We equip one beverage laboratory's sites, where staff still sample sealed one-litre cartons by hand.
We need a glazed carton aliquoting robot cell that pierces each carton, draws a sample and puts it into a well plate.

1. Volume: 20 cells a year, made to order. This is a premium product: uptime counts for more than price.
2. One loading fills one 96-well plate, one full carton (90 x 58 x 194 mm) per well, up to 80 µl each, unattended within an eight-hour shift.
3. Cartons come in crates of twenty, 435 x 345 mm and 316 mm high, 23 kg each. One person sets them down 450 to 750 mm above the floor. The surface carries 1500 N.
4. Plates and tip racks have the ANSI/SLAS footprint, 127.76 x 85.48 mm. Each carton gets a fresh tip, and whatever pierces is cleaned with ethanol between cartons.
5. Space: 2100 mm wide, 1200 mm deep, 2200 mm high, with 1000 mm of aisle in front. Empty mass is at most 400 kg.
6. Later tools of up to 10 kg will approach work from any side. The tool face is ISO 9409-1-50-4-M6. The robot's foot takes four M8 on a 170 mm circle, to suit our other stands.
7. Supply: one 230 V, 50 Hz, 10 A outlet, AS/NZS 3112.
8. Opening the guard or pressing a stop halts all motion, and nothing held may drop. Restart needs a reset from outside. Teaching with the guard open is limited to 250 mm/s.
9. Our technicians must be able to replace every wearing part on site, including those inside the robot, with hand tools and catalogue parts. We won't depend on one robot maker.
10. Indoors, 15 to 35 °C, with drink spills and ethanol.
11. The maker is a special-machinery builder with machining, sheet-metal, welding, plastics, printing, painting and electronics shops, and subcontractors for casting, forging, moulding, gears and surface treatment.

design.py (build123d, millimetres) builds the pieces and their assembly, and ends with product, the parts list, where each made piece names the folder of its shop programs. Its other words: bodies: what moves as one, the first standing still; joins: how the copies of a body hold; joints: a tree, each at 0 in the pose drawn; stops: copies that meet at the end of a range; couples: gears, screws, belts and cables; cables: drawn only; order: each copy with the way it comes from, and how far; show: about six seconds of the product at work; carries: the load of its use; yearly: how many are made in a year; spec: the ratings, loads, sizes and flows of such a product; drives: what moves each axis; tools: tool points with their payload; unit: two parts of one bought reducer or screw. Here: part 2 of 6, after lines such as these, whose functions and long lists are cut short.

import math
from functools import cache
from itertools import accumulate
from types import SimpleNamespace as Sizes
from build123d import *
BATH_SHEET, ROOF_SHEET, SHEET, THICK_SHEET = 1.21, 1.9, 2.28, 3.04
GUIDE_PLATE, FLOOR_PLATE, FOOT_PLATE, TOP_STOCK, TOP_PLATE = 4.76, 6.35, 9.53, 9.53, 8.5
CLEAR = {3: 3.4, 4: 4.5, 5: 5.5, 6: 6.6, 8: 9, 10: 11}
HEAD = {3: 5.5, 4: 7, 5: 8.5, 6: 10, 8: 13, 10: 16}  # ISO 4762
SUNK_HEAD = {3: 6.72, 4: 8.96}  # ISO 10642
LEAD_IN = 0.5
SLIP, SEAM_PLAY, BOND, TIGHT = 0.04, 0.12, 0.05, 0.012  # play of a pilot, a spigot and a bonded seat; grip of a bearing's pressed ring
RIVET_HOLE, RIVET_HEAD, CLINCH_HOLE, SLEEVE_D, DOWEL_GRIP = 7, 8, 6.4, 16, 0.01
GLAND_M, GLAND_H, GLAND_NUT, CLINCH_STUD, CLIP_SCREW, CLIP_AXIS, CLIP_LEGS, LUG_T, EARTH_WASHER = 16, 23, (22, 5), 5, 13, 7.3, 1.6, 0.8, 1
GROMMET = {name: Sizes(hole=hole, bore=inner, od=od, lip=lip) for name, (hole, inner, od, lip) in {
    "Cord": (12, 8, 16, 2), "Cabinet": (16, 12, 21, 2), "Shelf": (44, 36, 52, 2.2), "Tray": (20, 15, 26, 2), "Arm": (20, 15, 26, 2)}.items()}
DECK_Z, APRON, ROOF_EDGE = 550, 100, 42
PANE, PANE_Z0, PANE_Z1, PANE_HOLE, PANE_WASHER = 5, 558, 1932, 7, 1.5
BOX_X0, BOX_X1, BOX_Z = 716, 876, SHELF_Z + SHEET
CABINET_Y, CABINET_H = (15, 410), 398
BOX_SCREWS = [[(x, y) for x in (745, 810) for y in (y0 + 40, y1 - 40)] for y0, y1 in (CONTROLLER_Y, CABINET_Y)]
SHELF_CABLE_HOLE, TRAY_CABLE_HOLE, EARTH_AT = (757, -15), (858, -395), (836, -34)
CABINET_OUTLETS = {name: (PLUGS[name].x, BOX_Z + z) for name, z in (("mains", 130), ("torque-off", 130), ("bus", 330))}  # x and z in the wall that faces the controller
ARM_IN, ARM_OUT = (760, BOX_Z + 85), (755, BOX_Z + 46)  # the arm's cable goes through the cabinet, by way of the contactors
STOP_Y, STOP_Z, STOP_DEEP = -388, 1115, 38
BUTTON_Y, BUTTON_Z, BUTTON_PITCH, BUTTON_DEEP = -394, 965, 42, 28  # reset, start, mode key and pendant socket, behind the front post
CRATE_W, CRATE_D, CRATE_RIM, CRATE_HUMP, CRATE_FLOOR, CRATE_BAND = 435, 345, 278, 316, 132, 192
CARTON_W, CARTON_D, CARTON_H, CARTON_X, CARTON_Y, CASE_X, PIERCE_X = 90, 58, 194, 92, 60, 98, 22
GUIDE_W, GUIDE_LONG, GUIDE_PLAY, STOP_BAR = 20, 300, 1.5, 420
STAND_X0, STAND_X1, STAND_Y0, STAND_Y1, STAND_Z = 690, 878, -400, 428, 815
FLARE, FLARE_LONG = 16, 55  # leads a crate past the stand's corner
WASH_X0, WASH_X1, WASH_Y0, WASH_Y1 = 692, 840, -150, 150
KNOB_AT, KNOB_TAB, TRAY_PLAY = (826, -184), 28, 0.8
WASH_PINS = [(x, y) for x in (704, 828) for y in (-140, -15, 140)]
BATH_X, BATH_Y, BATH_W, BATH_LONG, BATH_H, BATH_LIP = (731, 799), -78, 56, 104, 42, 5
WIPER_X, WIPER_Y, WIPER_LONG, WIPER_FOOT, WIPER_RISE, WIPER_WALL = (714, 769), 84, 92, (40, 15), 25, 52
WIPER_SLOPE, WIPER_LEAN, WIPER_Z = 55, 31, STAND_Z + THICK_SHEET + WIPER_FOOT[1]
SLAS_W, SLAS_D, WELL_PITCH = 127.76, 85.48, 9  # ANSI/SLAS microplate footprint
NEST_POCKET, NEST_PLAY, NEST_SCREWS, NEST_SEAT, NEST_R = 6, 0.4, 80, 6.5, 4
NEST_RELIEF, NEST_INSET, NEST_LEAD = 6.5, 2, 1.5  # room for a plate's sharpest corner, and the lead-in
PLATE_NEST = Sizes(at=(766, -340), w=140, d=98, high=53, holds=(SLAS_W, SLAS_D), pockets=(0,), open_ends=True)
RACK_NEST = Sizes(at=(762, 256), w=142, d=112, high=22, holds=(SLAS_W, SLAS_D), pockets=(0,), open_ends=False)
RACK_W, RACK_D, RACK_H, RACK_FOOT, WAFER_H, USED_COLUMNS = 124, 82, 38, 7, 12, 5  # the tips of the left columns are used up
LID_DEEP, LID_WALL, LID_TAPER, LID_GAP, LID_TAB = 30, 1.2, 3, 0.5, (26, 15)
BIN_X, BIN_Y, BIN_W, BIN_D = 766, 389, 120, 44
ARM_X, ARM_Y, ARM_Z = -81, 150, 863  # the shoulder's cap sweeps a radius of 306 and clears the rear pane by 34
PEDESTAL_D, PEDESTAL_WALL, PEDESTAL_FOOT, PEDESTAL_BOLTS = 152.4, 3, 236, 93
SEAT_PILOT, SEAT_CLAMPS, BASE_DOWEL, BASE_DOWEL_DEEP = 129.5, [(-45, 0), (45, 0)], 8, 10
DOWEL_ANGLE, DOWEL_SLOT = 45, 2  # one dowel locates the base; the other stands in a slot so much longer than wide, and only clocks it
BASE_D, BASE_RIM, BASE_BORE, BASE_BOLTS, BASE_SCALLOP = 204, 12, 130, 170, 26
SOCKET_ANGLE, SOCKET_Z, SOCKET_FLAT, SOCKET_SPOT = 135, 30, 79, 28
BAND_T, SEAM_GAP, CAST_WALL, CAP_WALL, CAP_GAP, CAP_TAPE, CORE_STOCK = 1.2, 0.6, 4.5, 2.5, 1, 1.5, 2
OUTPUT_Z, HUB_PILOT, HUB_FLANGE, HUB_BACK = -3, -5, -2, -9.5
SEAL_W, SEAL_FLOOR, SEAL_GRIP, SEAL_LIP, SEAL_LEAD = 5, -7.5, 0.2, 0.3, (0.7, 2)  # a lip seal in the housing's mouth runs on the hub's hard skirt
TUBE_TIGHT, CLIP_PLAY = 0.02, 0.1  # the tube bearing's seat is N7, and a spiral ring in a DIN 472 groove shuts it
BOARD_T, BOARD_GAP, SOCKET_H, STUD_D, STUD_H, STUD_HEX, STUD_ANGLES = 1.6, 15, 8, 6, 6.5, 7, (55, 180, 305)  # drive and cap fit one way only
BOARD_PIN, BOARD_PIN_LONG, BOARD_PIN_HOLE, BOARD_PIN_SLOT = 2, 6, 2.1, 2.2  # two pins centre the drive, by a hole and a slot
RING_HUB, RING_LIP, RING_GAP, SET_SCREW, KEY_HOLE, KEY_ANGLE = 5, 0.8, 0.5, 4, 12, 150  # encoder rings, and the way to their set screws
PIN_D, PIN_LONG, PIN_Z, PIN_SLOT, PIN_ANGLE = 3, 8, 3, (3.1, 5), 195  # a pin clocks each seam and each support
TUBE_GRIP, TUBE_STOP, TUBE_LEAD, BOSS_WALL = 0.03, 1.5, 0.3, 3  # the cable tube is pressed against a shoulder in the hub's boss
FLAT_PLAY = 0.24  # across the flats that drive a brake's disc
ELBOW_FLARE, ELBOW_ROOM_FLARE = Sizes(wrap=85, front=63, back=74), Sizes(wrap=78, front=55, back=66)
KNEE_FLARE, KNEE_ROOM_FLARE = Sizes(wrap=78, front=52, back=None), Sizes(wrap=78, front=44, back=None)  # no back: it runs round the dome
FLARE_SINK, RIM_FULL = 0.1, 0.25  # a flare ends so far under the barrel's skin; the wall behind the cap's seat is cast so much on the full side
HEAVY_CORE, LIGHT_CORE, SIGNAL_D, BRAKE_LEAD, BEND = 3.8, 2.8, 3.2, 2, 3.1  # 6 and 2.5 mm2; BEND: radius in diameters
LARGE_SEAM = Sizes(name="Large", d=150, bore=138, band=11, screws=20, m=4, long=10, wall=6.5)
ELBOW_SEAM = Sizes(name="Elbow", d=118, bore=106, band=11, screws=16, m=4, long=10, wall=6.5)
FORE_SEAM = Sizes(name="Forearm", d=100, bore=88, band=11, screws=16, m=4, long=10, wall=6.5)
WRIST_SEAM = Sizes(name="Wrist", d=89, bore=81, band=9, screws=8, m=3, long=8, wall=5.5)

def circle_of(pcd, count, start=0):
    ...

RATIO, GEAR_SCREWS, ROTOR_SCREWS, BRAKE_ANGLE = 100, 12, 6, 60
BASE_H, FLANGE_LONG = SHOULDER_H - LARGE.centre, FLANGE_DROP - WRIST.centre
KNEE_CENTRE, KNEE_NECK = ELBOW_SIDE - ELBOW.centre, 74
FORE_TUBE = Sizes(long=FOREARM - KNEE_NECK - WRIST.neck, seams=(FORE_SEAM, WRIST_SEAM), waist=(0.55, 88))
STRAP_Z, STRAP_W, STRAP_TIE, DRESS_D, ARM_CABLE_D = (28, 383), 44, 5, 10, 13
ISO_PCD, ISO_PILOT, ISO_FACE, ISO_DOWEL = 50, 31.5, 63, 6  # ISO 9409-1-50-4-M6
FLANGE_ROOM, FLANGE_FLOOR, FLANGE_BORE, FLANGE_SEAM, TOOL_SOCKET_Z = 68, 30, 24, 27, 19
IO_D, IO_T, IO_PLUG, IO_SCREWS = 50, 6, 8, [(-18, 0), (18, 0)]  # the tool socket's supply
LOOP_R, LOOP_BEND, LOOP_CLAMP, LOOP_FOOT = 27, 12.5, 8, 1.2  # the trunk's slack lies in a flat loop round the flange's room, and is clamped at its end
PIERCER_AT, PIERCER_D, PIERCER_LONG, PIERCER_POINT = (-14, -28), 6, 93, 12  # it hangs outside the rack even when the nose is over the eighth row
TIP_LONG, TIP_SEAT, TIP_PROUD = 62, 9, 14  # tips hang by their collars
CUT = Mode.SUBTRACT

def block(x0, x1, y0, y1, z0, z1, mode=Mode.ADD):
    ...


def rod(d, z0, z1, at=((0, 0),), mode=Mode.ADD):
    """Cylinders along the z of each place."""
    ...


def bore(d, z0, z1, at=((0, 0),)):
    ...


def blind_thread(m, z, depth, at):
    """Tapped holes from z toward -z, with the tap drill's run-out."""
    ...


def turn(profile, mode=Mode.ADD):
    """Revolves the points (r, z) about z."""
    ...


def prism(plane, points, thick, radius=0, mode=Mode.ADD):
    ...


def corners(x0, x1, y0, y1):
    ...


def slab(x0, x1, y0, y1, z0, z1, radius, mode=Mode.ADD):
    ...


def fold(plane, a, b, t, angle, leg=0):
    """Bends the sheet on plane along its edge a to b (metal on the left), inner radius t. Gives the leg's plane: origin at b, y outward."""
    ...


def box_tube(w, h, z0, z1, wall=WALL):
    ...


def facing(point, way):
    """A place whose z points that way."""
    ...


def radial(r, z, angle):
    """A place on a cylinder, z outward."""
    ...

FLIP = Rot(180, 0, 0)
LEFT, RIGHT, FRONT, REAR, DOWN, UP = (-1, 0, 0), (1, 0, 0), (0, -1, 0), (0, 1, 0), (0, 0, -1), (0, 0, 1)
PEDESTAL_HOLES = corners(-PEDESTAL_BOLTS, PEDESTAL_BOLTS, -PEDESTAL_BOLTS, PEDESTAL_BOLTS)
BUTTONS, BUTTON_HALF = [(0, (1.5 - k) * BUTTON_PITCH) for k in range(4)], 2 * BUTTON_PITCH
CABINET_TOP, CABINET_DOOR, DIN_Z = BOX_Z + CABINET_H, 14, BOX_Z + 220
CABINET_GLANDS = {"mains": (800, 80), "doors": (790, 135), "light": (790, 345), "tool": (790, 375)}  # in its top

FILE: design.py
STOP_GLAND, EARTH_GLAND, RAIL_X = (783, CABINET_Y[0], BOX_Z + 50), (EARTH_AT[0], CABINET_Y[0], BOX_Z + 24), BOX_X1 - 9
MAINS_GLAND, CABINET_WALL = Pos(*CABINET_GLANDS["mains"], CABINET_TOP), 1.5
GROMMETS = ([Pos(x, y, CABINET_TOP) for name, (x, y) in CABINET_GLANDS.items() if name != "mains"] + [facing(STOP_GLAND, FRONT), facing(EARTH_GLAND, FRONT)]
            + [facing((x, CABINET_Y[0], z), FRONT) for x, z in CABINET_OUTLETS.values()])
ARM_GROMMETS = [facing((x, CABINET_Y[0], z), FRONT) for x, z in (ARM_IN, ARM_OUT)]
CABINET_LOCKS = [(y, CABINET_TOP - 40) for y in (CABINET_Y[0] + 30, CABINET_Y[1] - 30)]
DOOR_HOOK = 5  # the cabinet's door hangs over the lower rim


def make_cabinet():
    (y0, y1), x0 = CABINET_Y, BOX_X0 + CABINET_DOOR
    with BuildPart() as case:
        block(x0, BOX_X1, y0, y1, BOX_Z, CABINET_TOP)
        block(x0 + 8, BOX_X1 - CABINET_WALL, y0 + CABINET_WALL, y1 - CABINET_WALL, BOX_Z + CABINET_WALL, CABINET_TOP - CABINET_WALL, CUT)
        block(x0, x0 + 8, y0 + 40, y1 - 40, BOX_Z + 15, CABINET_TOP - 15, CUT)
        block(RAIL_X, RAIL_X + 1, y0 + 20, y1 - 20, DIN_Z - 17.5, DIN_Z + 17.5)  # rail TS 35
        block(RAIL_X + 1, BOX_X1 - CABINET_WALL, y0 + 20, y1 - 20, DIN_Z - 13.5, DIN_Z + 13.5)
        rod(14, BOX_Z, BOX_Z + 10, BOX_SCREWS[1])
        bore(6, BOX_Z, BOX_Z + 10, BOX_SCREWS[1])
        bore(5, 0, -8, [facing((x0, y, z), LEFT) for y, z in CABINET_LOCKS])
        bore(GROMMET["Cabinet"].hole, 0, -2, GROMMETS)
        bore(GROMMET["Arm"].hole, 0, -2, ARM_GROMMETS)
        bore(GLAND_M + 0.2, 0, -2, [MAINS_GLAND])
    return case.part


def make_cabinet_door():
    with BuildPart() as door:
        prism(Plane.YZ.offset(BOX_X0), corners(*CABINET_Y, BOX_Z + 2, CABINET_TOP), CABINET_DOOR, 4)
        block(BOX_X0 + CABINET_WALL, BOX_X0 + CABINET_DOOR, CABINET_Y[0] + 40, CABINET_Y[1] - 40, BOX_Z + 15, CABINET_TOP - 15, CUT)
        x, (y0, y1), sill = BOX_X0 + CABINET_DOOR, CABINET_Y, BOX_Z + 15
        block(BOX_X0, x + 8 + CABINET_WALL, y0 + 100, y1 - 100, sill, sill + CABINET_WALL)
        block(x + 8, x + 8 + CABINET_WALL, y0 + 100, y1 - 100, sill - DOOR_HOOK, sill)
        locks = [facing((BOX_X0, y, z), LEFT) for y, z in CABINET_LOCKS]
        bore(CLEAR[5], 0, -CABINET_DOOR, locks)
        bore(12, 0, -4, locks)
    return door.part


def make_rail_module(wide, high, deep):
    """A device on the TS 35 rail: the rail's face at x = 0."""
    with BuildPart() as module:
        block(-deep, 5, -wide / 2, wide / 2, -high / 2, high / 2)
        prism(Plane.XZ.offset(-wide), [(0, -17.5), (1, -17.5), (1, -16.9), (5, -18), (5, 18), (1, 16.9), (1, 17.5), (0, 17.5)], 2 * wide, mode=CUT)
        for side in (-1, 1):  # sprung catches and terminal steps
            block(-20, 5, -wide, wide, side * 19.5, side * 21, CUT)
            block(-deep, 20 - deep, -wide, wide, side * high / 2, side * (high / 2 - 18), CUT)
    return module.part


def make_stop_box():
    with BuildPart() as box:
        slab(-22, 22, -44, 44, -STOP_DEEP, 0, 5)
        bore(22, 0, -14)
    return box.part


def make_stop_button():
    with BuildPart() as button:
        turn([(0, -PANE - 10), (11, -PANE - 10), (11, 0), (15, 0), (15, 10), (12, 10), (12, 16), (20, 18), (20, 24), (14, 29), (0, 31)])
    return button.part


def make_button_box():
    with BuildPart() as box:
        slab(-15, 15, -BUTTON_HALF, BUTTON_HALF, -BUTTON_DEEP, 0, 4)
        bore(22, 0, -14, BUTTONS)
    return box.part


def make_push_button():
    with BuildPart() as button:
        turn([(0, -PANE - 10), (11, -PANE - 10), (11, 0), (14.8, 0), (14.8, 9), (13.5, 11), (11.5, 11), (11.5, 9), (11, 9), (11, 10.5), (0, 10.5)])
    return button.part


def make_key_switch():
    """At run, with its key drawn."""
    with BuildPart() as switch:
        turn([(0, -PANE - 10), (11, -PANE - 10), (11, 0), (15, 0), (15, 9), (9.5, 9), (9.5, 14), (0, 14)])
        block(-1, 1, -4, 4, 0, 14, CUT)
    return switch.part


def make_pendant_socket():
    with BuildPart() as outlet:
        turn([(0, -PANE - 10), (11, -PANE - 10), (11, 0), (15, 0), (15, 4), (10, 4), (10, 14), (8, 14), (8, 5), (0, 5)])
        block(-1, 1, 6.5, 8.5, 5, 14)  # key
    return outlet.part


def make_pendant_cap():
    """Its insert bridges the two stop channels while no pendant is plugged in. Insert and coupling nut as one"""
    with BuildPart() as cap:
        turn([(10, 6), (12.5, 6), (12.5, 15), (11.5, 16), (0, 16), (0, 5.5), (7.4, 5.5), (7.9, 6), (7.9, 14), (10, 14)])
        block(-1.1, 1.1, 6.3, 8, 5, 14, CUT)  # keyway
    return cap.part


def make_cord_clip(d):
    with BuildPart() as clip:
        block(0, 14, -14, 14, -14, 14)
        bore(d + 0.5, -14, 14, [(6, 0)])
        block(6, 14, -0.3 * d, 0.3 * d, -14, 14, CUT)
    return clip.part


def make_mains_plug():  # AS/NZS 3112
    with BuildPart() as plug:
        slab(-20, 20, -19, 19, 0, 34, 8)
        with Locations(*[facing((-20, y, z), LEFT) for y, z in ((-7, 22), (7, 22), (0, 9))]):
            Box(6.3, 1.6, 34)
    return plug.part


# ================================================================ deck stations
def make_crate_guide():
    with BuildPart() as guide:
        half = GUIDE_LONG / 2
        prism(Plane.XY, [(-4, -half), (4, -half), (GUIDE_W / 2, 20 - half), (GUIDE_W / 2, half), (-GUIDE_W / 2, half), (-GUIDE_W / 2, 20 - half)], GUIDE_PLATE)
        bore(8, 0, GUIDE_PLATE, [(0, 35 - half), (0, half - 35)])  # for the welding jig's pins
    return guide.part


def make_crate_flare():
    with BuildPart() as guide:
        prism(Plane.XY, [(0, 0), (0, -5), (FLARE, -FLARE_LONG), (2 * GUIDE_W, -FLARE_LONG), (2 * GUIDE_W, 0)], GUIDE_PLATE)
    return guide.part


def make_crate_stop():
    with BuildPart() as stop:
        slab(-STOP_BAR / 2, STOP_BAR / 2, -GUIDE_W / 2, GUIDE_W / 2, 0, GUIDE_PLATE, 4)
        bore(8, 0, GUIDE_PLATE, [(side * (STOP_BAR / 2 - 35), 0) for side in (-1, 1)])  # for the welding jig's pins
    return stop.part


def make_crate():
    w, d, inner = CRATE_W / 2, CRATE_D / 2, CRATE_W / 2 - 22
    with BuildPart() as crate:
        slab(-w, w, -d, d, 0, CRATE_RIM, 8)
        for side in (-1, 1):  # stacking humps
            prism(Plane.XZ.offset(6 - d), [(side * x, z) for x, z in ((w - 12, CRATE_RIM), (w - 12, CRATE_HUMP), (w - 28, CRATE_HUMP - 5), (w - 44, CRATE_HUMP - 20), (w - 50, CRATE_RIM))], 2 * d - 12)
        block(-inner, inner, 18 - d, d - 18, CRATE_FLOOR, CRATE_HUMP, CUT)
        through = Plane.XZ.offset(-d)
        prism(through, [(50 - w, CRATE_HUMP + 20), (50 - w, CRATE_BAND + 48), (66 - w, CRATE_BAND + 40), (66 - w, CRATE_BAND), (w - 66, CRATE_BAND),
                        (w - 66, CRATE_BAND + 40), (w - 50, CRATE_BAND + 48), (w - 50, CRATE_HUMP + 20)], 2 * d, 5, CUT)
        prism(through, [(42 - w, -20), (w - 42, -20), (w - 56, CRATE_FLOOR - 10), (56 - w, CRATE_FLOOR - 10)], 2 * d, 8, CUT)
        block(-inner, inner, 18 - d, d - 18, 0, CRATE_FLOOR - 10, CUT)
        for z, high in ((48, 76), (128, 72), (208, 76), (262, 18)):  # pockets between the ribs
            with Locations(*[(side * w, y * 82, z) for side in (-1, 1) for y in (-1.5, -0.5, 0.5, 1.5)]):
                Box(26, 77, high, mode=CUT)
            with Locations(*[(x * (w - 27), y * d, z) for x in (-1, 1) for y in (-1, 1)]):
                Box(20, 10, high, mode=CUT)
        with Locations(*[(x * 110, side * d, (CRATE_FLOOR + CRATE_BAND) / 2 - 5) for side in (-1, 1) for x in (-1, 0, 1)]):
            Box(106, 20, 52, mode=CUT)
    return crate.part


CARTON_PLACES = [(x * CARTON_X / 2, y * CARTON_Y) for x in (-1, 1) for y in range(-2, 3)]


def make_cartons():
    """Ten cartons, already pierced, as one solid"""
    with BuildPart() as cartons:
        block(-CARTON_W + 2, CARTON_W - 2, -2.4 * CARTON_Y, 2.4 * CARTON_Y, 0, CARTON_H - 12)
        with Locations(*[(x, y, CARTON_H / 2) for x, y in CARTON_PLACES]):
            Box(CARTON_W, CARTON_D, CARTON_H)
        bore(PIERCER_D + 1, CARTON_H, CARTON_H - 20, [(x + PIERCE_X, y) for x, y in CARTON_PLACES])
    return cartons.part


def make_carton_caps():
    with BuildPart() as cap:
        slab(-16, 20, -17, 17, 0, 3, 6)
        turn([(0, 0), (14, 0), (14, 7), (13, 8), (12.5, 17), (11.5, 18), (0, 18)])
        bore(1.6, 9, 18, circle_of(26, 12))  # grip
    with BuildPart() as caps:
        with Locations(*[(x - 24, y, CARTON_H) for x, y in CARTON_PLACES]):
            add(cap.part)
    return caps.part


NEST_PLACES = [(x + side * NEST_SCREWS / 2, y) for x, y in (PLATE_NEST.at, RACK_NEST.at) for side in (-1, 1)]


def make_stand():
    t, plane = SHEET, Plane.XY.offset(STAND_Z - SHEET)
    y0, y1 = STAND_Y0 + 2 * t, STAND_Y1 - 2 * t
    with BuildPart() as stand:
        prism(plane, corners(STAND_X0, STAND_X1, y0, y1), t)
        fold(plane, (STAND_X0, y0), (STAND_X1, y0), t, -90, STAND_Z - DECK_Z - 2 * t)
        fold(plane, (STAND_X1, y1), (STAND_X0, y1), t, -90, STAND_Z - DECK_Z - 2 * t)
        bore(CLINCH_HOLE, STAND_Z, STAND_Z - t, WASH_PINS + NEST_PLACES)
        slab(BIN_X - BIN_W / 2 - 0.5, BIN_X + BIN_W / 2 + 0.5, BIN_Y - BIN_D / 2 - 0.5, BIN_Y + BIN_D / 2 + 0.5, STAND_Z - t, STAND_Z, 6, CUT)
    return stand.part


def make_stand_side():
    with BuildPart() as side:
        prism(Plane.XY, corners(STAND_Y0 + SHEET, STAND_Y1 - SHEET, DECK_Z, STAND_Z - SHEET), SHEET, 2 * SHEET)
    return side.part


def make_wash_tray():
    tab = WASH_X1 - KNOB_TAB
    with BuildPart() as tray:
        prism(Plane.XY, [(WASH_X0, WASH_Y0 - 8), (WASH_X0 + 24, WASH_Y0 - 8), (WASH_X0 + 24, WASH_Y0 + 4), (tab, WASH_Y0 + 4), (tab, KNOB_AT[1] - 14),
                         (WASH_X1, KNOB_AT[1] - 14), (WASH_X1, WASH_Y1), (WASH_X0, WASH_Y1)], THICK_SHEET, 4)
        for x in BATH_X:
            block(x - BATH_W / 2 - TRAY_PLAY, x + BATH_W / 2 + TRAY_PLAY, BATH_Y - BATH_LONG / 2 - TRAY_PLAY, BATH_Y + BATH_LONG / 2 + TRAY_PLAY, 0, THICK_SHEET, CUT)
        bore(HEAD[5] + TRAY_PLAY, 0, THICK_SHEET, WASH_PINS)
        bore(CLINCH_STUD, 0, THICK_SHEET, [KNOB_AT])
    return tray.part


def make_knob():
    with BuildPart() as knob:
        with BuildSketch(Plane.XZ):
            with BuildLine():
                Polyline((0, 26), (0, 12), (2.5, 12), (2.5, 0), (6.5, 0), (6.5, 11))
                Spline((6.5, 11), (11, 15), (15.5, 19), (11, 24), (0, 26), tangents=((0, 1), (-1, 0)))
            make_face()
        revolve(axis=Axis.Z)
    return knob.part


def make_bath_shell():
    t, half, y = BATH_SHEET, BATH_W / 2 - BATH_SHEET, BATH_LONG / 2 - 2 * BATH_SHEET
    with BuildPart() as shell:
        prism(Plane.XY, corners(-half, half, -y, y), t)
        for side in (-1, 1):
            wall = fold(Plane.XY, (side * half, side * y), (-side * half, side * y), t, 90, BATH_H - 4 * t)
            lip = fold(wall, (2 * half, BATH_H - 4 * t), (0, BATH_H - 4 * t), t, -90)
            with BuildSketch(lip) as outline:
                Rectangle(2 * half, BATH_LIP, align=Align.MIN)
                fillet(outline.vertices().group_by(Axis.Y)[-1], BATH_LIP - 1)
            extrude(outline.sketch, t, dir=lip.z_dir)
    return shell.part


def make_bath_side():
    with BuildPart() as side:
        prism(Plane.XY, corners(-BATH_LONG / 2, BATH_LONG / 2, 0, BATH_H - 2), BATH_SHEET, 2 * BATH_SHEET)
    return side.part


def make_wiper_foot():
    with BuildPart() as foot:
        box_tube(*WIPER_FOOT, -WIPER_LONG / 2, WIPER_LONG / 2)
    return foot.part


WIPER_PLANE = Plane((2.5, 0, 0), x_dir=FRONT, z_dir=(-math.sin(math.radians(WIPER_SLOPE)), 0, math.cos(math.radians(WIPER_SLOPE))))


def make_wiper_cheek():
    t, half, tab = BATH_SHEET, WIPER_LONG / 2, (WIPER_WALL - 15, WIPER_WALL - 8)
    with BuildPart() as cheek:
        prism(WIPER_PLANE, corners(-half, half, 0, WIPER_RISE), t)
        wall = fold(WIPER_PLANE, (half, WIPER_RISE), (-half, WIPER_RISE), t, WIPER_LEAN, WIPER_WALL)
        for x, (a, b), way in ((WIPER_LONG, tab, 1), (0, tab[::-1], -1)):  # tabs that keep the sponge
            prism(wall, corners(x, x + way * 2, a, b), t)
            fold(wall, (x + way * 2, a), (x + way * 2, b), t, 90, 12)
    return cheek.part


def make_sponge():
    """It is 0.6 longer at each end than the tabs allow, so that they grip it."""
    side, half = [(3, 3), (15.9, 21.6), (20.1, 82), (4.5, 84), (0, 36)], WIPER_LONG / 2 + 2 + BATH_SHEET + 0.6
    with BuildPart() as sponge:
        prism(Plane.XZ.offset(-half), side + [(-x, z) for x, z in side[-2::-1]], 2 * half)
    return sponge.part


NEST_HOLES, NEST_END = [(side * NEST_SCREWS / 2, 0) for side in (-1, 1)], 20


def make_nest(nest):
    (w, d), floor = [(size + NEST_PLAY) / 2 for size in nest.holds], nest.high - NEST_POCKET
    with BuildPart() as part:
        slab(-nest.w / 2, nest.w / 2, -nest.d / 2, nest.d / 2, 0, nest.high, NEST_R)
        for x in nest.pockets:
            block(x - w, x + w, -d, d, floor, nest.high, CUT)
            with BuildSketch(Plane.XY.offset(nest.high)), Locations((x, 0)):
                RectangleRounded(2 * (w + NEST_LEAD), 2 * (d + NEST_LEAD), 2)
            extrude(amount=-NEST_LEAD, taper=45, mode=CUT)
            bore(NEST_RELIEF, floor, nest.high, corners(x - w + NEST_INSET, x + w - NEST_INSET, NEST_INSET - d, d - NEST_INSET))
            block(x + NEST_END - w, x + w - NEST_END, -nest.d, nest.d, floor, nest.high, CUT)  # for the fingers
        if nest.open_ends:  # four corner posts are left
            block(-nest.w, nest.w, NEST_END - d, d - NEST_END, floor, nest.high, CUT)
        bore(CLEAR[5], 0, floor, NEST_HOLES)
        bore(10, NEST_SEAT, floor, NEST_HOLES)
    return part.part


WELLS = [((x - 5.5) * WELL_PITCH, (y - 3.5) * WELL_PITCH) for x in range(12) for y in range(8)]


def make_well_plate():
    with BuildPart() as plate:
        slab(-SLAS_W / 2, SLAS_W / 2, -SLAS_D / 2, SLAS_D / 2, 0, 14.4, 3.2)
        bore(6.9, 3.5, 14.4, WELLS)
    return plate.part


TIP_DECK, TIPS_LEFT = RACK_H + WAFER_H, WELLS[8 * USED_COLUMNS:]


def make_tip_rack():
    """A hollow box on a standard foot, with a ledge for the wafer and the lid's catch on its front."""
    w, d = RACK_W / 2, RACK_D / 2
    with BuildPart() as rack:
        slab(-SLAS_W / 2, SLAS_W / 2, -SLAS_D / 2, SLAS_D / 2, 0, RACK_FOOT, 3.2)
        slab(-w, w, -d, d, 0, RACK_H, 5)
        slab(1.5 - w, w - 1.5, 1.5 - d, d - 1.5, 1.5, RACK_H - 2, 3.5, CUT)
        slab(8 - w, w - 8, 5 - d, d - 5, RACK_H - 2, RACK_H, 2, CUT)
        block(-9, 9, -d - 1.5, -d, RACK_H - 9, RACK_H - 6)
    return rack.part


def make_tip_wafer():
    """The raised deck in which the tips hang."""
    w, d = RACK_W / 2 - 5, RACK_D / 2 - 3
    with BuildPart() as wafer:
        slab(-w, w, -d, d, RACK_H, TIP_DECK, 3)
        slab(1.2 - w, w - 1.2, 1.2 - d, d - 1.2, RACK_H, TIP_DECK - 2, 1.8, CUT)
        bore(5.2, TIP_DECK - 2, TIP_DECK, WELLS)
    return wafer.part


def make_tips():
    """Only the collars, which stand above the deck"""
    with BuildPart() as tips:
        with Locations(*[(x, y, TIP_DECK) for x, y in TIPS_LEFT]):
            Cone(3.2, 3.6, TIP_PROUD, align=(Align.CENTER, Align.CENTER, Align.MIN))
        bore(5, TIP_DECK + 2, TIP_DECK + TIP_PROUD, TIPS_LEFT)
    return tips.part


def make_tip_lid():
    """Swung right over on its two hinges, it lies open behind the rack with its tab up."""
    hinge, far = RACK_D / 2 + LID_GAP, 1.5 * RACK_D + LID_GAP
    with BuildPart() as lid:
        for wall, mode in ((0, Mode.ADD), (LID_WALL, CUT)):
            with BuildSketch(Plane.XY.offset(RACK_H)), Locations((0, (hinge + far) / 2)):
                RectangleRounded(RACK_W - 2 * wall, RACK_D - 2 * wall, 5 - wall)
            extrude(amount=wall - LID_DEEP, taper=LID_TAPER, mode=mode)
        prism(Plane.XZ.offset(-far), corners(-LID_TAB[0] / 2, LID_TAB[0] / 2, RACK_H - 3, RACK_H + LID_TAB[1]), LID_WALL, 2)
        for side in (-1, 1):
            block(side * 25, side * 45, RACK_D / 2, hinge + 1, RACK_H - 2, RACK_H)
    return lid.part


def make_tip_bin():
    w, d = BIN_W / 2, BIN_D / 2
    with BuildPart() as tub:
        slab(-w, w, -d, d, -140, 0, 6)
        slab(-w - 6, w + 6, -d - 6, d + 6, 0, 3, 10)
        slab(1.5 - w, w - 1.5, 1.5 - d, d - 1.5, -138.5, 3, 4.5, CUT)
    return tub.part


# ================================================================ pedestal and base
PEDESTAL_Z = (DECK_Z + FOOT_PLATE, ARM_Z - TOP_PLATE)
VENT_PLACE = radial(PEDESTAL_D / 2, PEDESTAL_Z[1] - 13, SOCKET_ANGLE)
BASE_HOLES, BASE_DOWELS = circle_of(BASE_BOLTS, 4), circle_of(BASE_BOLTS, 2, DOWEL_ANGLE)


def make_pedestal_foot():
    half = PEDESTAL_FOOT / 2
    with BuildPart() as plate:
        slab(-half, half, -half, half, 0, FOOT_PLATE, 15)
        bore(CLEAR[10] + 1, 0, FOOT_PLATE, PEDESTAL_HOLES)
    return plate.part

def make_pedestal_tube():
    with BuildPart() as tube:
        turn(corners(PEDESTAL_D / 2 - PEDESTAL_WALL, PEDESTAL_D / 2, *PEDESTAL_Z))
        bore(12, 1, -PEDESTAL_WALL - 1, [VENT_PLACE])
    return tube.part


def make_pedestal_top():
    """The arm's seat is milled round a low pilot, tapped and reamed after welding."""
    with BuildPart() as plate:
        rod(BASE_D - 4, 0, TOP_PLATE)
        turn([(0, 0), (SEAT_PILOT / 2, 0), (SEAT_PILOT / 2, TOP_STOCK - LEAD_IN), (SEAT_PILOT / 2 - LEAD_IN, TOP_STOCK), (0, TOP_STOCK)])
        bore(60, 0, TOP_STOCK)
        bore(CLEAR[10], 0, TOP_STOCK, SEAT_CLAMPS)  # hold it on the mill
        bore(8, 0, TOP_PLATE, BASE_HOLES)
        bore(BASE_DOWEL - DOWEL_GRIP, 0, TOP_PLATE, BASE_DOWELS)
    return plate.part


def make_vent():
    with BuildPart() as vent:
        turn([(3, -7), (6, -7), (6, 0), (10, 0), (10, 14), (8, 14), (8, 20), (11, 20), (11, 38), (7, 43), (0, 43), (0, 36), (3, 36)])
    return vent.part


def seam_places(seam):
    """Where the screw heads lie, in a seam's frame: the neck's end at z = 0, its bore toward +z."""
    return [radial(seam.d / 2 - BAND_T - 0.2, seam.band / 2, (k + 0.5) * 360 / seam.screws) for k in range(seam.screws)]


def neck_profile(seam):
    """The neck's machined end, from the band's shoulder round to the bore's floor."""
    r, b = seam.d / 2 - BAND_T, seam.bore / 2
    return [(seam.d / 2, seam.band), (r, seam.band), (r, 0), (b + LEAD_IN, 0), (b, LEAD_IN), (b, seam.band + 1)]


def cut_neck(seam, place):
    """Band seat, bore, countersunk holes and pin slot of a neck."""
    shoulder, seat, end, mouth, start, floor = neck_profile(seam)
    head = SUNK_HEAD[seam.m] / 2
    with BuildPart() as cutter:
        turn([(seam.d / 2 + 0.5, seam.band), seat, end, mouth, start, floor, (0, floor[1]), (0, -1), (seam.d / 2 + 0.5, -1)])
        with BuildPart(mode=Mode.PRIVATE) as hole:
            turn([(0, 0.5), (head + 0.5, 0.5), (CLEAR[seam.m] / 2, CLEAR[seam.m] / 2 - head), (CLEAR[seam.m] / 2, -5), (0, -5)])
        with Locations(*seam_places(seam)):
            add(hole.part)
        block(seam.bore / 2 - 1, seat[0] + 0.3, -PIN_SLOT[0] / 2, PIN_SLOT[0] / 2, 0, PIN_SLOT[1])
    with Locations(place):
        add(cutter.part, mode=CUT)


def spigot_profile(seam):
    """From the shoulder out to the spigot's end and in to its bore."""
    r = (seam.bore - SEAM_PLAY) / 2
    return [(r, 0), (r, seam.band - LEAD_IN), (r - LEAD_IN, seam.band), (seam.bore / 2 - seam.wall, seam.band)]


def pin_place(seam):
    """The outer end of a seam's pin."""
    return radial(seam.d / 2 - BAND_T - 0.5, PIN_Z, 0)


def tap_spigot(seam, place=Location()):
    bore(seam.m, 0, -seam.long - 3, [place * p for p in seam_places(seam)])
    bore(PIN_D - DOWEL_GRIP, 0, -PIN_LONG - LEAD_IN, [place * pin_place(seam)])


def make_band(seam):
    """A split ring that is sprung over the screws."""
    with BuildPart() as band:
        turn(corners(seam.d / 2 - BAND_T + 0.05, seam.d / 2 + 0.05, 0.2, seam.band - 0.1))
        block(-0.4, 0.4, 0, seam.d, 0, seam.band, CUT)
    return band.part


BASE_SEAM = Pos(0, 0, BASE_H) * FLIP
BASE_FLARE = [(BASE_D / 2 - 2, BASE_RIM), (83, 36), (LARGE_SEAM.d / 2, BASE_H - LARGE_SEAM.band)]  # an arc through these
SOCKET_PLACE = radial(SOCKET_FLAT, SOCKET_Z, SOCKET_ANGLE)
SCALLOP_R = (LARGE_SEAM.d + BASE_SCALLOP) / 2 + 0.5  # the scallops run out just under the band


def make_base():
    with BuildPart() as base:
        with BuildSketch(Plane.XZ):
            with BuildLine():
                ThreePointArc(*BASE_FLARE)
                Polyline(BASE_FLARE[2], (LARGE_SEAM.d / 2, BASE_H), (BASE_BORE / 2, BASE_H), (BASE_BORE / 2, 0), (BASE_D / 2, 0), (BASE_D / 2, BASE_RIM - 2), BASE_FLARE[0])
            make_face()
        revolve(axis=Axis.Z)
        cut_neck(LARGE_SEAM, BASE_SEAM)
        with BuildSketch(Plane.XY.offset(BASE_RIM)):  # scallops for the bolts
            with PolarLocations(SCALLOP_R + 15, len(BASE_HOLES)):
                SlotCenterToCenter(30, BASE_SCALLOP)
        extrude(amount=BASE_H, mode=CUT)
        bore(CLEAR[8], 0, BASE_RIM, BASE_HOLES)
        bore(BASE_DOWEL - 0.2, 0, BASE_DOWEL_DEEP, BASE_DOWELS[:1])
        bore(BASE_DOWEL + SLIP / 2, 0, BASE_DOWEL_DEEP - 1, BASE_DOWELS[:1])
        with BuildSketch(), Locations(BASE_DOWELS[1]):
            SlotCenterToCenter(DOWEL_SLOT, BASE_DOWEL + SLIP / 2, DOWEL_ANGLE)
        extrude(amount=BASE_DOWEL_DEEP, mode=CUT)
        bore(SOCKET_SPOT, 0, 30, [SOCKET_PLACE])
        bore(20, 0, -20, [SOCKET_PLACE])
    return base.part


def make_base_socket():
    with BuildPart() as plug:
        turn([(0, -12), (10, -12), (10, 0), (13, 0), (13, 6), (11.5, 6), (11.5, 24), (9, 24), (9, 14), (0, 14)])
        block(-1, 1, 7.5, 9.5, 14, 24)  # key
    return plug.part


def make_base_plug():
    with BuildPart() as plug:
        turn([(11.5, 14), (14, 14), (14, 44), (12, 44), (12, 80), (9, 84), (9, 108), (0, 108), (0, 14.5), (8.9, 14.5), (8.9, 24), (11.5, 24)])
        block(-1.1, 1.1, 7.3, 9, 14, 24, CUT)
        bore(3, 18, 40, circle_of(29.4, 12))  # grip of the coupling nut
    return plug.part


# ================================================================ joints
def neck_place(centre, neck):
    return Plane((neck, 0, -centre), x_dir=UP, z_dir=LEFT).location


def cap_plane(j, gap=0):
    """The slanted seam; its z points into the cap."""
    return Plane(Pos(0, 0, j.rim) * Rot(0, j.slant, 0) * FLIP).offset(gap)


def blend(part, radius):
    """Rounds the line where barrel and neck meet."""
    fillet([e for e in part.edges() if e.geom_type not in (GeomType.LINE, GeomType.CIRCLE)], radius)


def flare(barrel, neck, centre, start, size):
    """Sweeps from the neck's circle at x = start into the barrel, tangent to both."""
    r, middle, wrap, rails = barrel / 2 - FLARE_SINK, Vector(0, 0, -centre), math.radians(size.wrap), []
    for y, z in circle_of(2, 32, 90):  # one rail each: from the rim, by the corner where both tangents meet, to its foot on the barrel
        if size.back is None and z < 0:
            out, along = Vector(math.cos(wrap), y * math.sin(wrap), z * math.sin(wrap)), 0
        else:
            back = size.back or size.front
            out, along = Vector(math.cos(wrap * y), math.sin(wrap * y), 0), z * (size.front + back + z * (size.front - back)) / 2
        rim = Vector(0, y, z) * neck / 2
        corner = rim + Vector((r - rim.dot(out)) / out.X, 0, 0)
        rails.append(Edge.make_bezier(middle + rim + Vector(start, 0, 0), middle + corner, middle + out * r + Vector(0, 0, along)))
    ring = lambda points: Edge.make_spline(points, periodic=True, parameters=list(range(len(points) + 1)))
    rings = [ring([rail @ (k / 10) for rail in rails]) for k in range(11)]
    root = ring([middle + Vector(0, y, z) for y, z in circle_of(neck / 2, 32, 90)])
    return Solid(Shell([Face(Wire(rings[0])), *Shell.make_loft([Wire(edge) for edge in rings]).faces(), Face.make_surface_from_curves(rings[-1], root), Face(Wire(root))])).fix()


def flared_neck(barrel, neck, centre, end, seam, size, past):
    """The flare begins under the band, where the neck is machined."""
    with BuildPart() as part:
        add(flare(barrel, neck, centre, end - seam.band + 1.5, size))
        rod(neck - 0.6, -past, seam.band + 1, [neck_place(centre, end)])
    return part.part


def housing_skin(j, stock=0):
    with BuildPart() as skin:
        rod(j.d, stock - SEAM_GAP, j.end, [Rot(0, 0, 180)])
        if j.blend:
            rod(j.seam.d, -stock, j.neck, [neck_place(j.centre, j.neck)])
            blend(skin, j.blend)
        else:
            add(flared_neck(j.d, j.seam.d, j.centre, j.neck, j.seam, ELBOW_FLARE, stock))
        split(bisect_by=cap_plane(j, stock), keep=Keep.BOTTOM)
    return skin.part


def housing_room(j, past=0, full=0):
    """What the core leaves hollow behind the reducer's seat; full: what the barrel's wall is cast thicker."""
    with BuildPart() as room:
        if j.blend:
            rod(j.seam.bore - 2 * CORE_STOCK, -past, j.neck, [neck_place(j.centre, j.neck)])
        else:
            add(flared_neck(j.d - 2 * (CAST_WALL + RIM_FULL), j.seam.bore - 2 * CORE_STOCK, j.centre, j.neck, j.seam, ELBOW_ROOM_FLARE, past))
        bore(j.d, 0, j.shoulder - j.ring)
        with BuildSketch(Plane(Rot(90, 180, 0))) as section:
            Polygon(*corners(0, j.d / 2 - CAST_WALL - full, j.end - past, j.shoulder - j.ring), align=None)
            fillet(section.vertices().group_by(Axis.Y)[-1].sort_by(Axis.X)[-1], 2)
        revolve(axis=Axis.Z)
    return room.part


def make_housing(j):
    with BuildPart() as housing:
        add(housing_skin(j))
        add(housing_room(j), mode=CUT)
        seal, r, pilot = j.seal[1] / 2, j.mouth / 2, j.support / 2
        turn([(0, 0), (seal + LEAD_IN + SEAM_GAP, 0), (seal, -SEAM_GAP - LEAD_IN), (seal, SEAL_FLOOR), (r, SEAL_FLOOR), (r, j.shoulder),
              (pilot, j.shoulder), (pilot, j.shoulder - j.ring - 1), (0, j.shoulder - j.ring - 1)], CUT)
        bore(j.gear.m, j.shoulder, j.shoulder - j.ring, circle_of(j.gear.pcd, GEAR_SCREWS))
        bore(PIN_D - DOWEL_GRIP, j.shoulder, j.shoulder - j.ring, circle_of(j.gear.pcd, 1, PIN_ANGLE))
        cut_neck(j.seam, neck_place(j.centre, j.neck))
    return housing.part


def make_cap(j):
    r, top = j.d / 2, j.end + j.cap[1] + 5
    with BuildPart() as cap:
        for wall, mode in ((0, Mode.ADD), (CAP_WALL, CUT)):
            with BuildSketch(Plane.XZ) as section:
                Polygon((0, top), (r - wall, top), (r - wall, j.end + j.cap[0]), (r - wall - 3, j.end + wall), (0.74 * r, j.end + wall), (0.68 * r, j.end + wall + 2), (0, j.end + wall + 2), align=None)
                fillet(section.vertices().group_by(Axis.Y)[0].sort_by(Axis.X)[-1], 0.11 * r + 1 - wall)
            revolve(axis=Axis.Z, mode=mode)
        split(bisect_by=cap_plane(j, CAP_GAP), keep=Keep.TOP)
        with Locations(cap_plane(j, CAP_GAP).location * Pos(r / math.cos(math.radians(j.slant)), 0)):  # notch for a blade, on the neck's side
            Box(2.6, 10, 3, mode=CUT)
        with BuildPart(mode=Mode.PRIVATE) as clip:  # four tapered fingers that snap on a stud; their 45 degree back lets go when the cap is prised
            (long, thick), b, z, floor, bead = j.finger, STUD_D / 2 + 0.05, j.catch, j.end + 2.2, 0.4
            turn([(0, floor), (b + thick, floor), (b + thick, z - long), (b + 1.4, z + 3), (b + 0.4, z + 3), (b - bead, z + 1), (b - bead, z + bead), (b, z), (b, z - 1),
                  (b - 0.6, z - 2.5), (b - 0.6, z - 3.3), (b, z - 4), (b, z - long), (0, z - long)])
            block(-b - thick, b + thick, -0.6, 0.6, z + 3, z - long, CUT)
            block(-0.6, 0.6, -b - thick, b + thick, z + 3, z - long, CUT)
        with Locations(*j.studs):
            add(clip.part)
    return cap.part


def make_cap_tape(j):
    """Foam on the housing's rim, drawn free; the cap squeezes it by a third."""
    with BuildPart() as tape:
        turn(corners(j.d / 2 - CAST_WALL + 0.1, j.d / 2 - 0.4, j.end, 0))
        split(bisect_by=cap_plane(j), keep=Keep.TOP)
        split(bisect_by=cap_plane(j, CAP_TAPE), keep=Keep.BOTTOM)
    return tape.part


def hub_outside(j):
    """From the spigot's end out, round the flange, and along the seal's land to its lead-in."""
    r, land = j.seal[1] / 2 - 0.3, j.seal[0] / 2
    return [*spigot_profile(j.seam)[2::-1], (r, 0), (r, HUB_FLANGE), (land, HUB_FLANGE), (land, HUB_BACK + SEAL_LEAD[1]), (land - SEAL_LEAD[0], HUB_BACK)]


def hub_inside(j):
    """From the skirt's end forward, through the pilot and the tube's seat."""
    g, seat, pilot = j.gear, (j.tube - SLIP / 2 - TUBE_GRIP) / 2, j.gear.out_d / 2 + 0.01
    skirt, relief, inner = g.body / 2 + 2, OUTPUT_Z + 1.5, j.tube_bore / 2
    return [(skirt, HUB_BACK), (skirt, HUB_PILOT), (pilot + LEAD_IN, HUB_PILOT), (pilot, HUB_PILOT + LEAD_IN), (pilot, OUTPUT_Z), (g.shaft / 2 + 1, OUTPUT_Z), (g.shaft / 2 + 1, relief),
            (seat + LEAD_IN, relief), (seat, relief + LEAD_IN), (seat, j.tube_front), (inner, j.tube_front), (inner, j.seam.band - 1), (inner + 1, j.seam.band)]


def make_hub(j):
    with BuildPart() as hub:
        turn(hub_outside(j) + hub_inside(j))
        turn(corners(j.tube / 2 + BOSS_WALL, j.seam.bore / 2 - j.seam.wall, j.web_face, j.seam.band), CUT)
        bore(CLEAR[j.gear.out_m], OUTPUT_Z, j.web_face, circle_of(j.gear.out_pcd, GEAR_SCREWS))
        tap_spigot(j.seam)
    return hub.part


def make_seal(j):
    """Drawn free, its open side on z = 0: the rubber-covered case grips the housing, and the lip presses on the hub."""
    land, seat, case = j.seal[0] / 2, j.seal[1] / 2, (j.seal[1] + SEAL_GRIP) / 2
    with BuildPart() as seal:
        turn([(seat - 1.3, 0), (seat - 0.3, 0), (case, 0.8), (case, SEAL_W), (land + 0.9, SEAL_W), (land + 0.7, SEAL_W - 1.4), (land - SEAL_LIP, 1.4), (land + 0.6, 0.5),
              (land + 1.5, 0.5), (land + 1.7, SEAL_W - 1.4), (seat - 1.3, SEAL_W - 1.4)])
    return seal.part


def support_inside(j):
    """The bores, from the reducer's seat back."""
    m, stator, pilot = j.motor, (j.motor.od + BOND) / 2, (j.gear.body + 0.02) / 2
    pilot, step = max(pilot, stator), j.seat - j.gear.depth - 1
    steps = [(pilot, step), (stator + LEAD_IN, step), (stator, step - LEAD_IN)] if pilot > stator else []
    return [(pilot + LEAD_IN, j.seat), (pilot, j.seat - LEAD_IN), *steps, (stator, j.stack), (m.od / 2 - m.rim + 0.7, j.stack), (m.od / 2 - m.rim + 0.7, j.wall_front),
            ((j.bearing[1] + SLIP / 2) / 2, j.wall_front), ((j.bearing[1] + SLIP / 2) / 2, j.wall_back)]


def support_skirt(j):
    """From the end that the drive lies on, the bore that centres the brake. The skirt takes the heat of both to the housing."""
    r = (j.brake.od + SEAM_PLAY) / 2
    return [(r + LEAD_IN, j.board), (r, j.board + LEAD_IN), (r, j.wall_back)]


def support_outside(j):
    r = (j.support - SEAM_PLAY) / 2
    return [(r - 0.4, j.board), (r, j.board + 0.4), (r, j.shoulder), (j.gear.od / 2, j.shoulder), (j.gear.od / 2, j.seat)]


def key_place(j):
    return radial(j.support / 2, j.carrier_end - (RING_LIP + RING_GAP) / 2, KEY_ANGLE)


def make_support(j):
    with BuildPart() as support:
        turn(support_inside(j) + support_skirt(j)[::-1] + support_outside(j))
        bore(CLEAR[j.gear.m], j.seat, j.shoulder, circle_of(j.gear.pcd, GEAR_SCREWS))
        bore(PIN_SLOT[0], j.seat, j.shoulder, circle_of(j.gear.pcd, 1, PIN_ANGLE))
        bore(j.brake.m, j.wall_front, j.wall_back, circle_of(j.brake.pcd, 3, BRAKE_ANGLE))
        bore(j.lead_hole, j.wall_front, j.wall_back, [(0, j.lead_r)])
        bore(KEY_HOLE, 0, (j.brake.od - j.support) / 2 - 2, [key_place(j)])
        blind_thread(3, 0, 6, [facing((x, y, j.board), DOWN) for x, y in j.studs])
        bore(BOARD_PIN - DOWEL_GRIP, j.board, j.board + BOARD_PIN_LONG, j.board_pins)
    return support.part


def carrier_inside(j):
    pilot, seat, end = j.gear.in_d / 2 + 0.01, (j.tube_bearing[1] - TUBE_TIGHT) / 2, j.tube_seat - j.tube_bearing[2]
    relief = seat - 1
    return [(pilot + LEAD_IN, j.input + 4), (pilot, j.input + 4 - LEAD_IN), (pilot, j.input), (seat + TUBE_LEAD, j.input), (seat, j.input - TUBE_LEAD), (seat, end),
            (relief, end), (relief, end - 1), (j.carrier_bore / 2, end - 1), (j.carrier_bore / 2, j.carrier_end)]


def carrier_outside(j):
    stub, rotor, back = (j.bearing[0] + TIGHT) / 2, (j.motor.bore - 0.03) / 2, j.input - j.carrier
    return [(stub - LEAD_IN, j.carrier_end), (stub, j.carrier_end + LEAD_IN), (stub, j.wall_front), (stub + 1, j.wall_front), (stub + 1, back), (rotor - LEAD_IN, back), (rotor, back + LEAD_IN),
            (rotor, j.input - 2), (j.motor.bore / 2 + 2.5, j.input - 2), (j.motor.bore / 2 + 2.5, j.input + 4)]


def make_carrier(j):
    with BuildPart() as carrier:
        turn(carrier_inside(j) + carrier_outside(j))
        bore(j.clip.groove, j.tube_seat, j.tube_seat + j.clip.slot)
        bore(CLEAR[j.gear.in_m] - 0.2, j.input, j.input - j.carrier, circle_of(j.gear.in_pcd, ROTOR_SCREWS))
        for side in (-1, 1):  # flats that carry the brake's torque and seat the encoder ring's set screw
            block(-20, 20, side * j.flats / 2, side * 20, j.wall_back - 2, j.carrier_end, CUT)
    return carrier.part


def make_bearing_clip(j):
    """It has no lugs, so that it clears the cable tube. Its two turns as one"""
    with BuildPart() as clip:
        turn(corners(j.clip.groove / 2 - j.clip.wall, j.clip.groove / 2, 0, j.clip.slot - CLIP_PLAY))
        block(0, j.clip.groove, -0.5, 0.5, 0, j.clip.slot, CUT)
    return clip.part


def tube_profile(j):
    r = (j.tube - SLIP / 2) / 2
    return [(r - TUBE_LEAD, j.tube_end), (r, j.tube_end + 1.5), (r, j.tube_front - 1), (r - TUBE_LEAD, j.tube_front)]


def make_cable_tube(j):
    with BuildPart() as tube:
        turn([(j.tube_bore / 2, j.tube_end), *tube_profile(j), (j.tube_bore / 2, j.tube_front)])
    return tube.part


def make_reducer(j):
    """Circular spline and outer race of the crossed roller bearing."""
    g, back, top = j.gear, j.seat - j.gear.depth, OUTPUT_Z - 3
    with BuildPart() as case:
        turn([(g.shaft / 2 + 0.45, back), (g.body / 2 - 0.8, back), (g.body / 2, back + 0.8), (g.body / 2, j.seat), (g.od / 2, j.seat), (g.od / 2, j.seat + g.flange),
              (g.body / 2, j.seat + g.flange), (g.body / 2, top), (g.out_d / 2 + 0.1, top), (g.out_d / 2 + 0.1, j.seat + 2), (g.shaft / 2 + 0.45, j.seat + 2)])
        bore(CLEAR[g.m], j.seat, j.seat + g.flange, circle_of(g.pcd, GEAR_SCREWS))
    return case.part


def make_reducer_output(j):
    """Flexspline flange and inner race."""
    g = j.gear
    with BuildPart() as output:
        turn(corners(g.shaft / 2 + 0.45, g.out_d / 2, j.seat + 2.3, OUTPUT_Z))
        bore(g.out_m, OUTPUT_Z, OUTPUT_Z - 1.5 * g.out_m, circle_of(g.out_pcd, GEAR_SCREWS))
    return output.part


def make_wave_generator(j):
    g, step = j.gear, j.seat - j.gear.depth - 0.4
    with BuildPart() as shaft:
        turn([(g.bore / 2, j.input), (g.in_d / 2, j.input), (g.in_d / 2, step), (g.shaft / 2, step), (g.shaft / 2, OUTPUT_Z + 1), (g.bore / 2, OUTPUT_Z + 1)])
        bore(g.in_m, j.input, j.input + 4.5, circle_of(g.in_pcd, ROTOR_SCREWS))
    return shaft.part


def make_stator(j):
    m = j.motor
    with BuildPart() as stack:
        turn(corners(m.gap_d / 2, m.od / 2, j.stack, j.stack + m.stack))
        with Locations((0, 0, j.stack + m.stack / 2)), PolarLocations(m.gap_d / 2, 18):
            Box(2.4, 1.2, m.stack, mode=CUT)
    return stack.part


def make_windings(j):
    m = j.motor
    inner, outer = m.gap_d / 2 + 1.3, m.od / 2 - m.rim - 0.3
    with BuildPart() as windings:
        for z, way in ((j.stack, -1), (j.stack + m.stack, 1)):
            turn([(inner, z), (outer, z), (outer, z + way * (m.ends - 1.5)), (outer - 1.5, z + way * m.ends), (inner + 1.5, z + way * m.ends), (inner, z + way * (m.ends - 1.5))])
    return windings.part


def make_rotor(j):
    m, r = j.motor, j.motor.gap_d / 2 - 0.6
    with BuildPart() as rotor:
        turn(corners(m.bore / 2, r, j.stack - 2, j.stack + m.stack + 2))
        with Locations((0, 0, j.stack + m.stack / 2)), PolarLocations(r, 20):
            Box(4, 0.5, m.stack + 4, mode=CUT)
    return rotor.part


def make_brake(j):
    """Flange, armature and coil body round the disc."""
    b, z, inner, disc = j.brake, j.wall_back, j.bearing[0] / 2 + 3.5, j.brake.disc / 2 + 0.5
    with BuildPart() as brake:
        turn([(inner, z), (b.od / 2, z), (b.od / 2, z - 2.5), (b.od / 2 - 1, z - 2.5), (b.od / 2 - 1, z - 7), (b.od / 2, z - 7), (b.od / 2, j.brake_back), (inner, j.brake_back),
              (inner, z - 5.6), (disc, z - 5.6), (disc, z - 2.4), (inner, z - 2.4)])
        bore(CLEAR[b.m], z, j.brake_back, circle_of(b.pcd, 3, BRAKE_ANGLE))
        block(-j.lead_hole / 2, j.lead_hole / 2, j.lead_r - 1, b.od, z, j.brake_back, CUT)  # way for the motor's leads
    return brake.part


def make_brake_disc(j):
    z, stub = j.wall_back, j.bearing[0] / 2
    with BuildPart() as disc:
        turn([(0, z - 2.5), (j.brake.disc / 2, z - 2.5), (j.brake.disc / 2, z - 5.5), (stub + 3, z - 5.5), (stub + 3, z - 12), (0, z - 12)])
        with BuildSketch(Plane.XY.offset(z)):
            Circle(stub + 0.02)
            Rectangle(4 * stub, j.flats + FLAT_PLAY, mode=Mode.INTERSECT)
        extrude(amount=-12, mode=CUT)
    return disc.part


def ring_screws(j):
    """The sockets of the set screws of the motor's ring and the output's ring, each along +y."""
    return [facing((0, across / 2 + SET_SCREW, end + RING_HUB / 2), REAR) for across, end in ((j.flats, j.carrier_end), (j.tube - SLIP / 2, j.tube_end))]


def make_motor_ring(j):
    """Its lip stops on the carrier's end, which sets the reader's gap."""
    z, stub, face = j.carrier_end, j.bearing[0] / 2, j.carrier_end - RING_LIP
    with BuildPart() as ring:
        turn([(stub + 0.02, z + RING_HUB), (stub + 4, z + RING_HUB), (stub + 4, face + 1.5), (stub + 10.5, face + 1.5), (stub + 10.5, face), (j.carrier_bore / 2, face), (j.carrier_bore / 2, z), (stub + 0.02, z)])
        bore(3, 2, -SET_SCREW, ring_screws(j)[:1])
    return ring.part


def make_output_ring(j):
    """Its lip stops on the tube's end, and covers the edge."""
    z, r, inner, face = j.tube_end, j.bearing[0] / 2 + 4.5, j.tube_bore / 2, j.tube_end - RING_LIP
    with BuildPart() as ring:
        turn([(j.tube / 2, z + RING_HUB), (r, z + RING_HUB), (r, face), (inner + LEAD_IN, face), (inner, face + LEAD_IN), (inner, z), (j.tube / 2, z)])
        bore(3, 7, -SET_SCREW - 1, ring_screws(j)[1:])
    return ring.part


def drive_leads(j):
    """Each lead comes past the drive at the radius start, makes a half turn and plugs in at the radius end, on the cap's side."""
    (neck, tube), wall, lead = j.cores, (j.support / 2 + j.d / 2 - CAST_WALL) / 2, j.lead_r + 1.5
    return {name: Sizes(place=Rot(0, 0, angle), cores=cores, start=start, end=start - 2 * BEND * max(cores)) for name, angle, start, cores in (
        ("neck", 0, wall, (neck, SIGNAL_D, neck)), ("tube", 0, 0, (tube, SIGNAL_D, tube)), ("motor", 90, lead, (j.phase,) * 3), ("brake", -90, lead, (BRAKE_LEAD,)))}


def side_by_side(cores):
    """Each core's diameter, and its place in the row."""
    return [(d, (k - len(cores) // 2) * ((d + cores[len(cores) // 2]) / 2 + 0.1)) for k, d in enumerate(cores)]


def make_core_clamp(j):
    """Split rubber in the drive's centre: it grips the trunk's cores, so that their twist stays off the plug and the tube's edge."""
    r, back = j.tube_bore / 2 + 1.5, j.board - BOARD_T
    with BuildPart() as clamp:
        turn([(0, j.board + 1.5), (r + 1.5, j.board + 1.5), (r + 1.5, j.board), (r, j.board), (r, back), (r + 1.5, back), (r + 1.5, back - 4), (0, back - 4)])
        for d, y in side_by_side(drive_leads(j)["tube"].cores):
            bore(d, j.board + 1.5, back - 4, [(0, y)])
        block(-0.4, 0.4, -SIGNAL_D, r + 2, j.board + 1.5, back - 4, CUT)
    return clamp.part


def make_drive(j):
    """Its bare copper rim lies flat on the support's skirt; its routed edge touches nothing."""
    with BuildPart() as board:
        turn(corners(j.tube_bore / 2 + 1.5, j.board_r, j.board, j.board - BOARD_T))
        bore(CLEAR[3], j.board, j.board - BOARD_T, j.studs)
        bore(BOARD_PIN_HOLE, j.board, j.board - BOARD_T, j.board_pins[:1])
        with BuildSketch(Plane.XY.offset(j.board)), PolarLocations(j.board_r, 1, PIN_ANGLE + 180):
            SlotCenterToCenter(2 * j.board_r - j.skirt + 1, BOARD_PIN_SLOT)
        extrude(amount=-BOARD_T, mode=CUT)
        for side in (-1, 1):  # notches for the leads of motor and brake
            block(-j.lead_hole / 2, j.lead_hole / 2, side * (j.lead_r - 1), side * j.d, j.board, j.board - BOARD_T, CUT)
    return board.part


def make_drive_parts(j):
    """What stands on the bought drive board, as blocks"""
    back, r, stub = j.board - BOARD_T, j.board_r, j.bearing[0] / 2
    with BuildPart() as parts:
        for inner, outer, end in ((j.tube / 2 + 2.5, stub + 5.5, j.tube_end), (stub + 5.5, stub + 10, j.carrier_end)):  # a reader for each ring
            block(-outer, -inner, -4, 4, j.board, end - RING_LIP - RING_GAP)
        for lead in drive_leads(j).values():  # keyed sockets with their plugs
            x, y = max(lead.cores) / 2 + 1.6, 0.75 * sum(lead.cores) + 1
            with Locations(lead.place * Pos(lead.end, 0, back)):
                block(-x, x, -y, y, 0, -SOCKET_H)
                block(-1, 1, y, y + 1, -2, -SOCKET_H)
        with Locations(*[radial(math.hypot(*j.studs[0]) - 1, back - 1, side * angle) for side in (-1, 1) for angle in (114, 134, 154)]):  # bridge transistors, on vias over the skirt
            Box(2, 0.2 * r, 6)
        rod(0.18 * r, back, back - 9, [circle_of(1.25 * r, 1, angle)[0] for angle in (130, 230, 315)])  # link capacitors
        with Locations((0, 0, back - 0.7)), PolarLocations(0.6 * r, 1, 47):  # controller
            Box(0.22 * r, 0.22 * r, 1.4)
    return parts.part


# ================================================================ links
def tube_outline(tube, wall=0):
    """Three points of the link's hollow curve."""
    (low, high), (share, waist) = tube.seams, tube.waist
    return [(low.d / 2 - wall, 0), (waist / 2 - wall, share * tube.long), (high.d / 2 - wall, tube.long)]


def tube_radius(tube, z):
    arc = Edge.make_three_point_arc(*tube_outline(tube))
    return arc.intersect(Axis((0, z, 0), RIGHT)).vertices()[0].X


def tube_seams(tube):
    return FLIP, Pos(0, 0, tube.long)


def link_skin(tube):
    with BuildPart() as skin:
        with BuildSketch(Plane.XZ):
            with BuildLine():
                arc = ThreePointArc(*tube_outline(tube))
                Polyline(arc @ 1, (0, tube.long), (0, 0), arc @ 0)
            make_face()
        revolve(axis=Axis.Z)
    return skin.part


def link_room(tube, past=0):
    """The core: it narrows at each end to the spigot's bore."""
    low, high = [seam.bore / 2 - seam.wall for seam in tube.seams]
    a, b = [(tube_radius(tube, z) - CAST_WALL, z) for z in (24, tube.long - 24)]
    with BuildPart() as room:
        with BuildSketch(Plane.XZ):
            with BuildLine():
                ThreePointArc(a, tube_outline(tube, CAST_WALL)[1], b)
                Polyline(b, (high, tube.long - 5), (high, tube.long + 12 + past), (0, tube.long + 12 + past), (0, -12 - past), (low, -12 - past), (low, 5), a)
            make_face()
        revolve(axis=Axis.Z)
    return room.part


def make_link(tube):
    with BuildPart() as link:
        add(link_skin(tube))
        for seam, z, way in zip(tube.seams, (0, tube.long), (-1, 1)):
            turn([(r, z + way * h) for r, h in [(0, 0), *spigot_profile(seam)[:3], (0, seam.band)]])
        add(link_room(tube), mode=CUT)
        for seam, place in zip(tube.seams, tube_seams(tube)):
            tap_spigot(seam, place)
    return link.part


KNEE_SEAMS = ((ELBOW_SEAM, FLIP), (FORE_SEAM, neck_place(KNEE_CENTRE, KNEE_NECK)))


def knee_body(barrel, neck, size, past):
    """A domed barrel that flares into a side neck."""
    with BuildPart() as body:
        with BuildSketch(Plane(Rot(90, 180, 0))):
            with BuildLine():
                dome = CenterArc((0, -KNEE_CENTRE), barrel / 2, -90, 90)
                Polyline(dome @ 1, (barrel / 2, past), (0, past), dome @ 0)
            make_face()
        revolve(axis=Axis.Z)
        add(flared_neck(barrel, neck, KNEE_CENTRE, KNEE_NECK, FORE_SEAM, size, past))
    return body.part


def knee_skin(stock=0):
    return knee_body(ELBOW_SEAM.d, FORE_SEAM.d, KNEE_FLARE, stock)


def knee_room(past=0):
    return knee_body(ELBOW_SEAM.bore - 2 * CORE_STOCK, FORE_SEAM.bore - 2 * CORE_STOCK, KNEE_ROOM_FLARE, past)


def make_forearm_elbow():
    with BuildPart() as knee:
        add(knee_skin())
        add(knee_room(), mode=CUT)
        for seam, place in KNEE_SEAMS:
            cut_neck(seam, place)
    return knee.part


def strap_saddle(z):
    """Height of the cable's middle above the forearm's axis."""
    return tube_radius(FORE_TUBE, z) + 16


def make_strap(z):
    """A saddle over the top of the tube, with one tie round the tube and two over the cable, as one"""
    z0, z1, y = z - STRAP_W / 2, z + STRAP_W / 2, strap_saddle(z)
    r0, r1 = tube_radius(FORE_TUBE, z0), tube_radius(FORE_TUBE, z1)
    r, tie = (r0 + r1) / 2, z - STRAP_W / 4
    with BuildPart() as strap:
        turn([(0, z0), (r0 + 3, z0), (r1 + 3, z1), (0, z1)])
        block(-y, y, -y, r / 4, z0, z1, CUT)
        rod(2 * tube_radius(FORE_TUBE, tie) + 3, tie - STRAP_TIE / 2, tie + STRAP_TIE / 2)
        block(-r - 6, -r + 1, -6, 1, tie - 4, tie + 4)  # the tie's head
        slab(-15, 15, y - 22, y + 8, z0, z1, 4)
        for middle in (tie, z + STRAP_W / 4):
            slab(-16.5, 16.5, y - 16, y + 9.5, middle - STRAP_TIE / 2, middle + STRAP_TIE / 2, 5.5)
        turn([(0, z0), (r0, z0), (r1, z1), (0, z1)], CUT)
        bore(DRESS_D + 0.5, z0, z1, [(0, y)])
    return strap.part


ISO_HOLES, DOWEL_AT, DOWEL_DEEP = circle_of(ISO_PCD, 4, 45), (ISO_PCD / 2, 0), 10
FLANGE_OUTSIDE = [(WRIST_SEAM.d / 2, WRIST_SEAM.band), (WRIST_SEAM.d / 2, FLANGE_SEAM + 1), (WRIST_SEAM.d / 2 - 1.5, FLANGE_LONG - 5), (WRIST_SEAM.d / 2 - 3.5, FLANGE_LONG - 3),
                  (ISO_FACE / 2, FLANGE_LONG - 3), (ISO_FACE / 2, FLANGE_LONG)]
TOOL_SOCKET_PLACE = radial(WRIST_SEAM.d / 2, TOOL_SOCKET_Z, -90)
IO_HOLES, IO_Z = [facing((x, y, FLANGE_FLOOR), DOWN) for x, y in IO_SCREWS], FLANGE_FLOOR - IO_T
IO_SOCKET, IO_SOCKET_W = (-10, -LOOP_CLAMP / 2 - LOOP_BEND), 12  # where the trunk plugs in
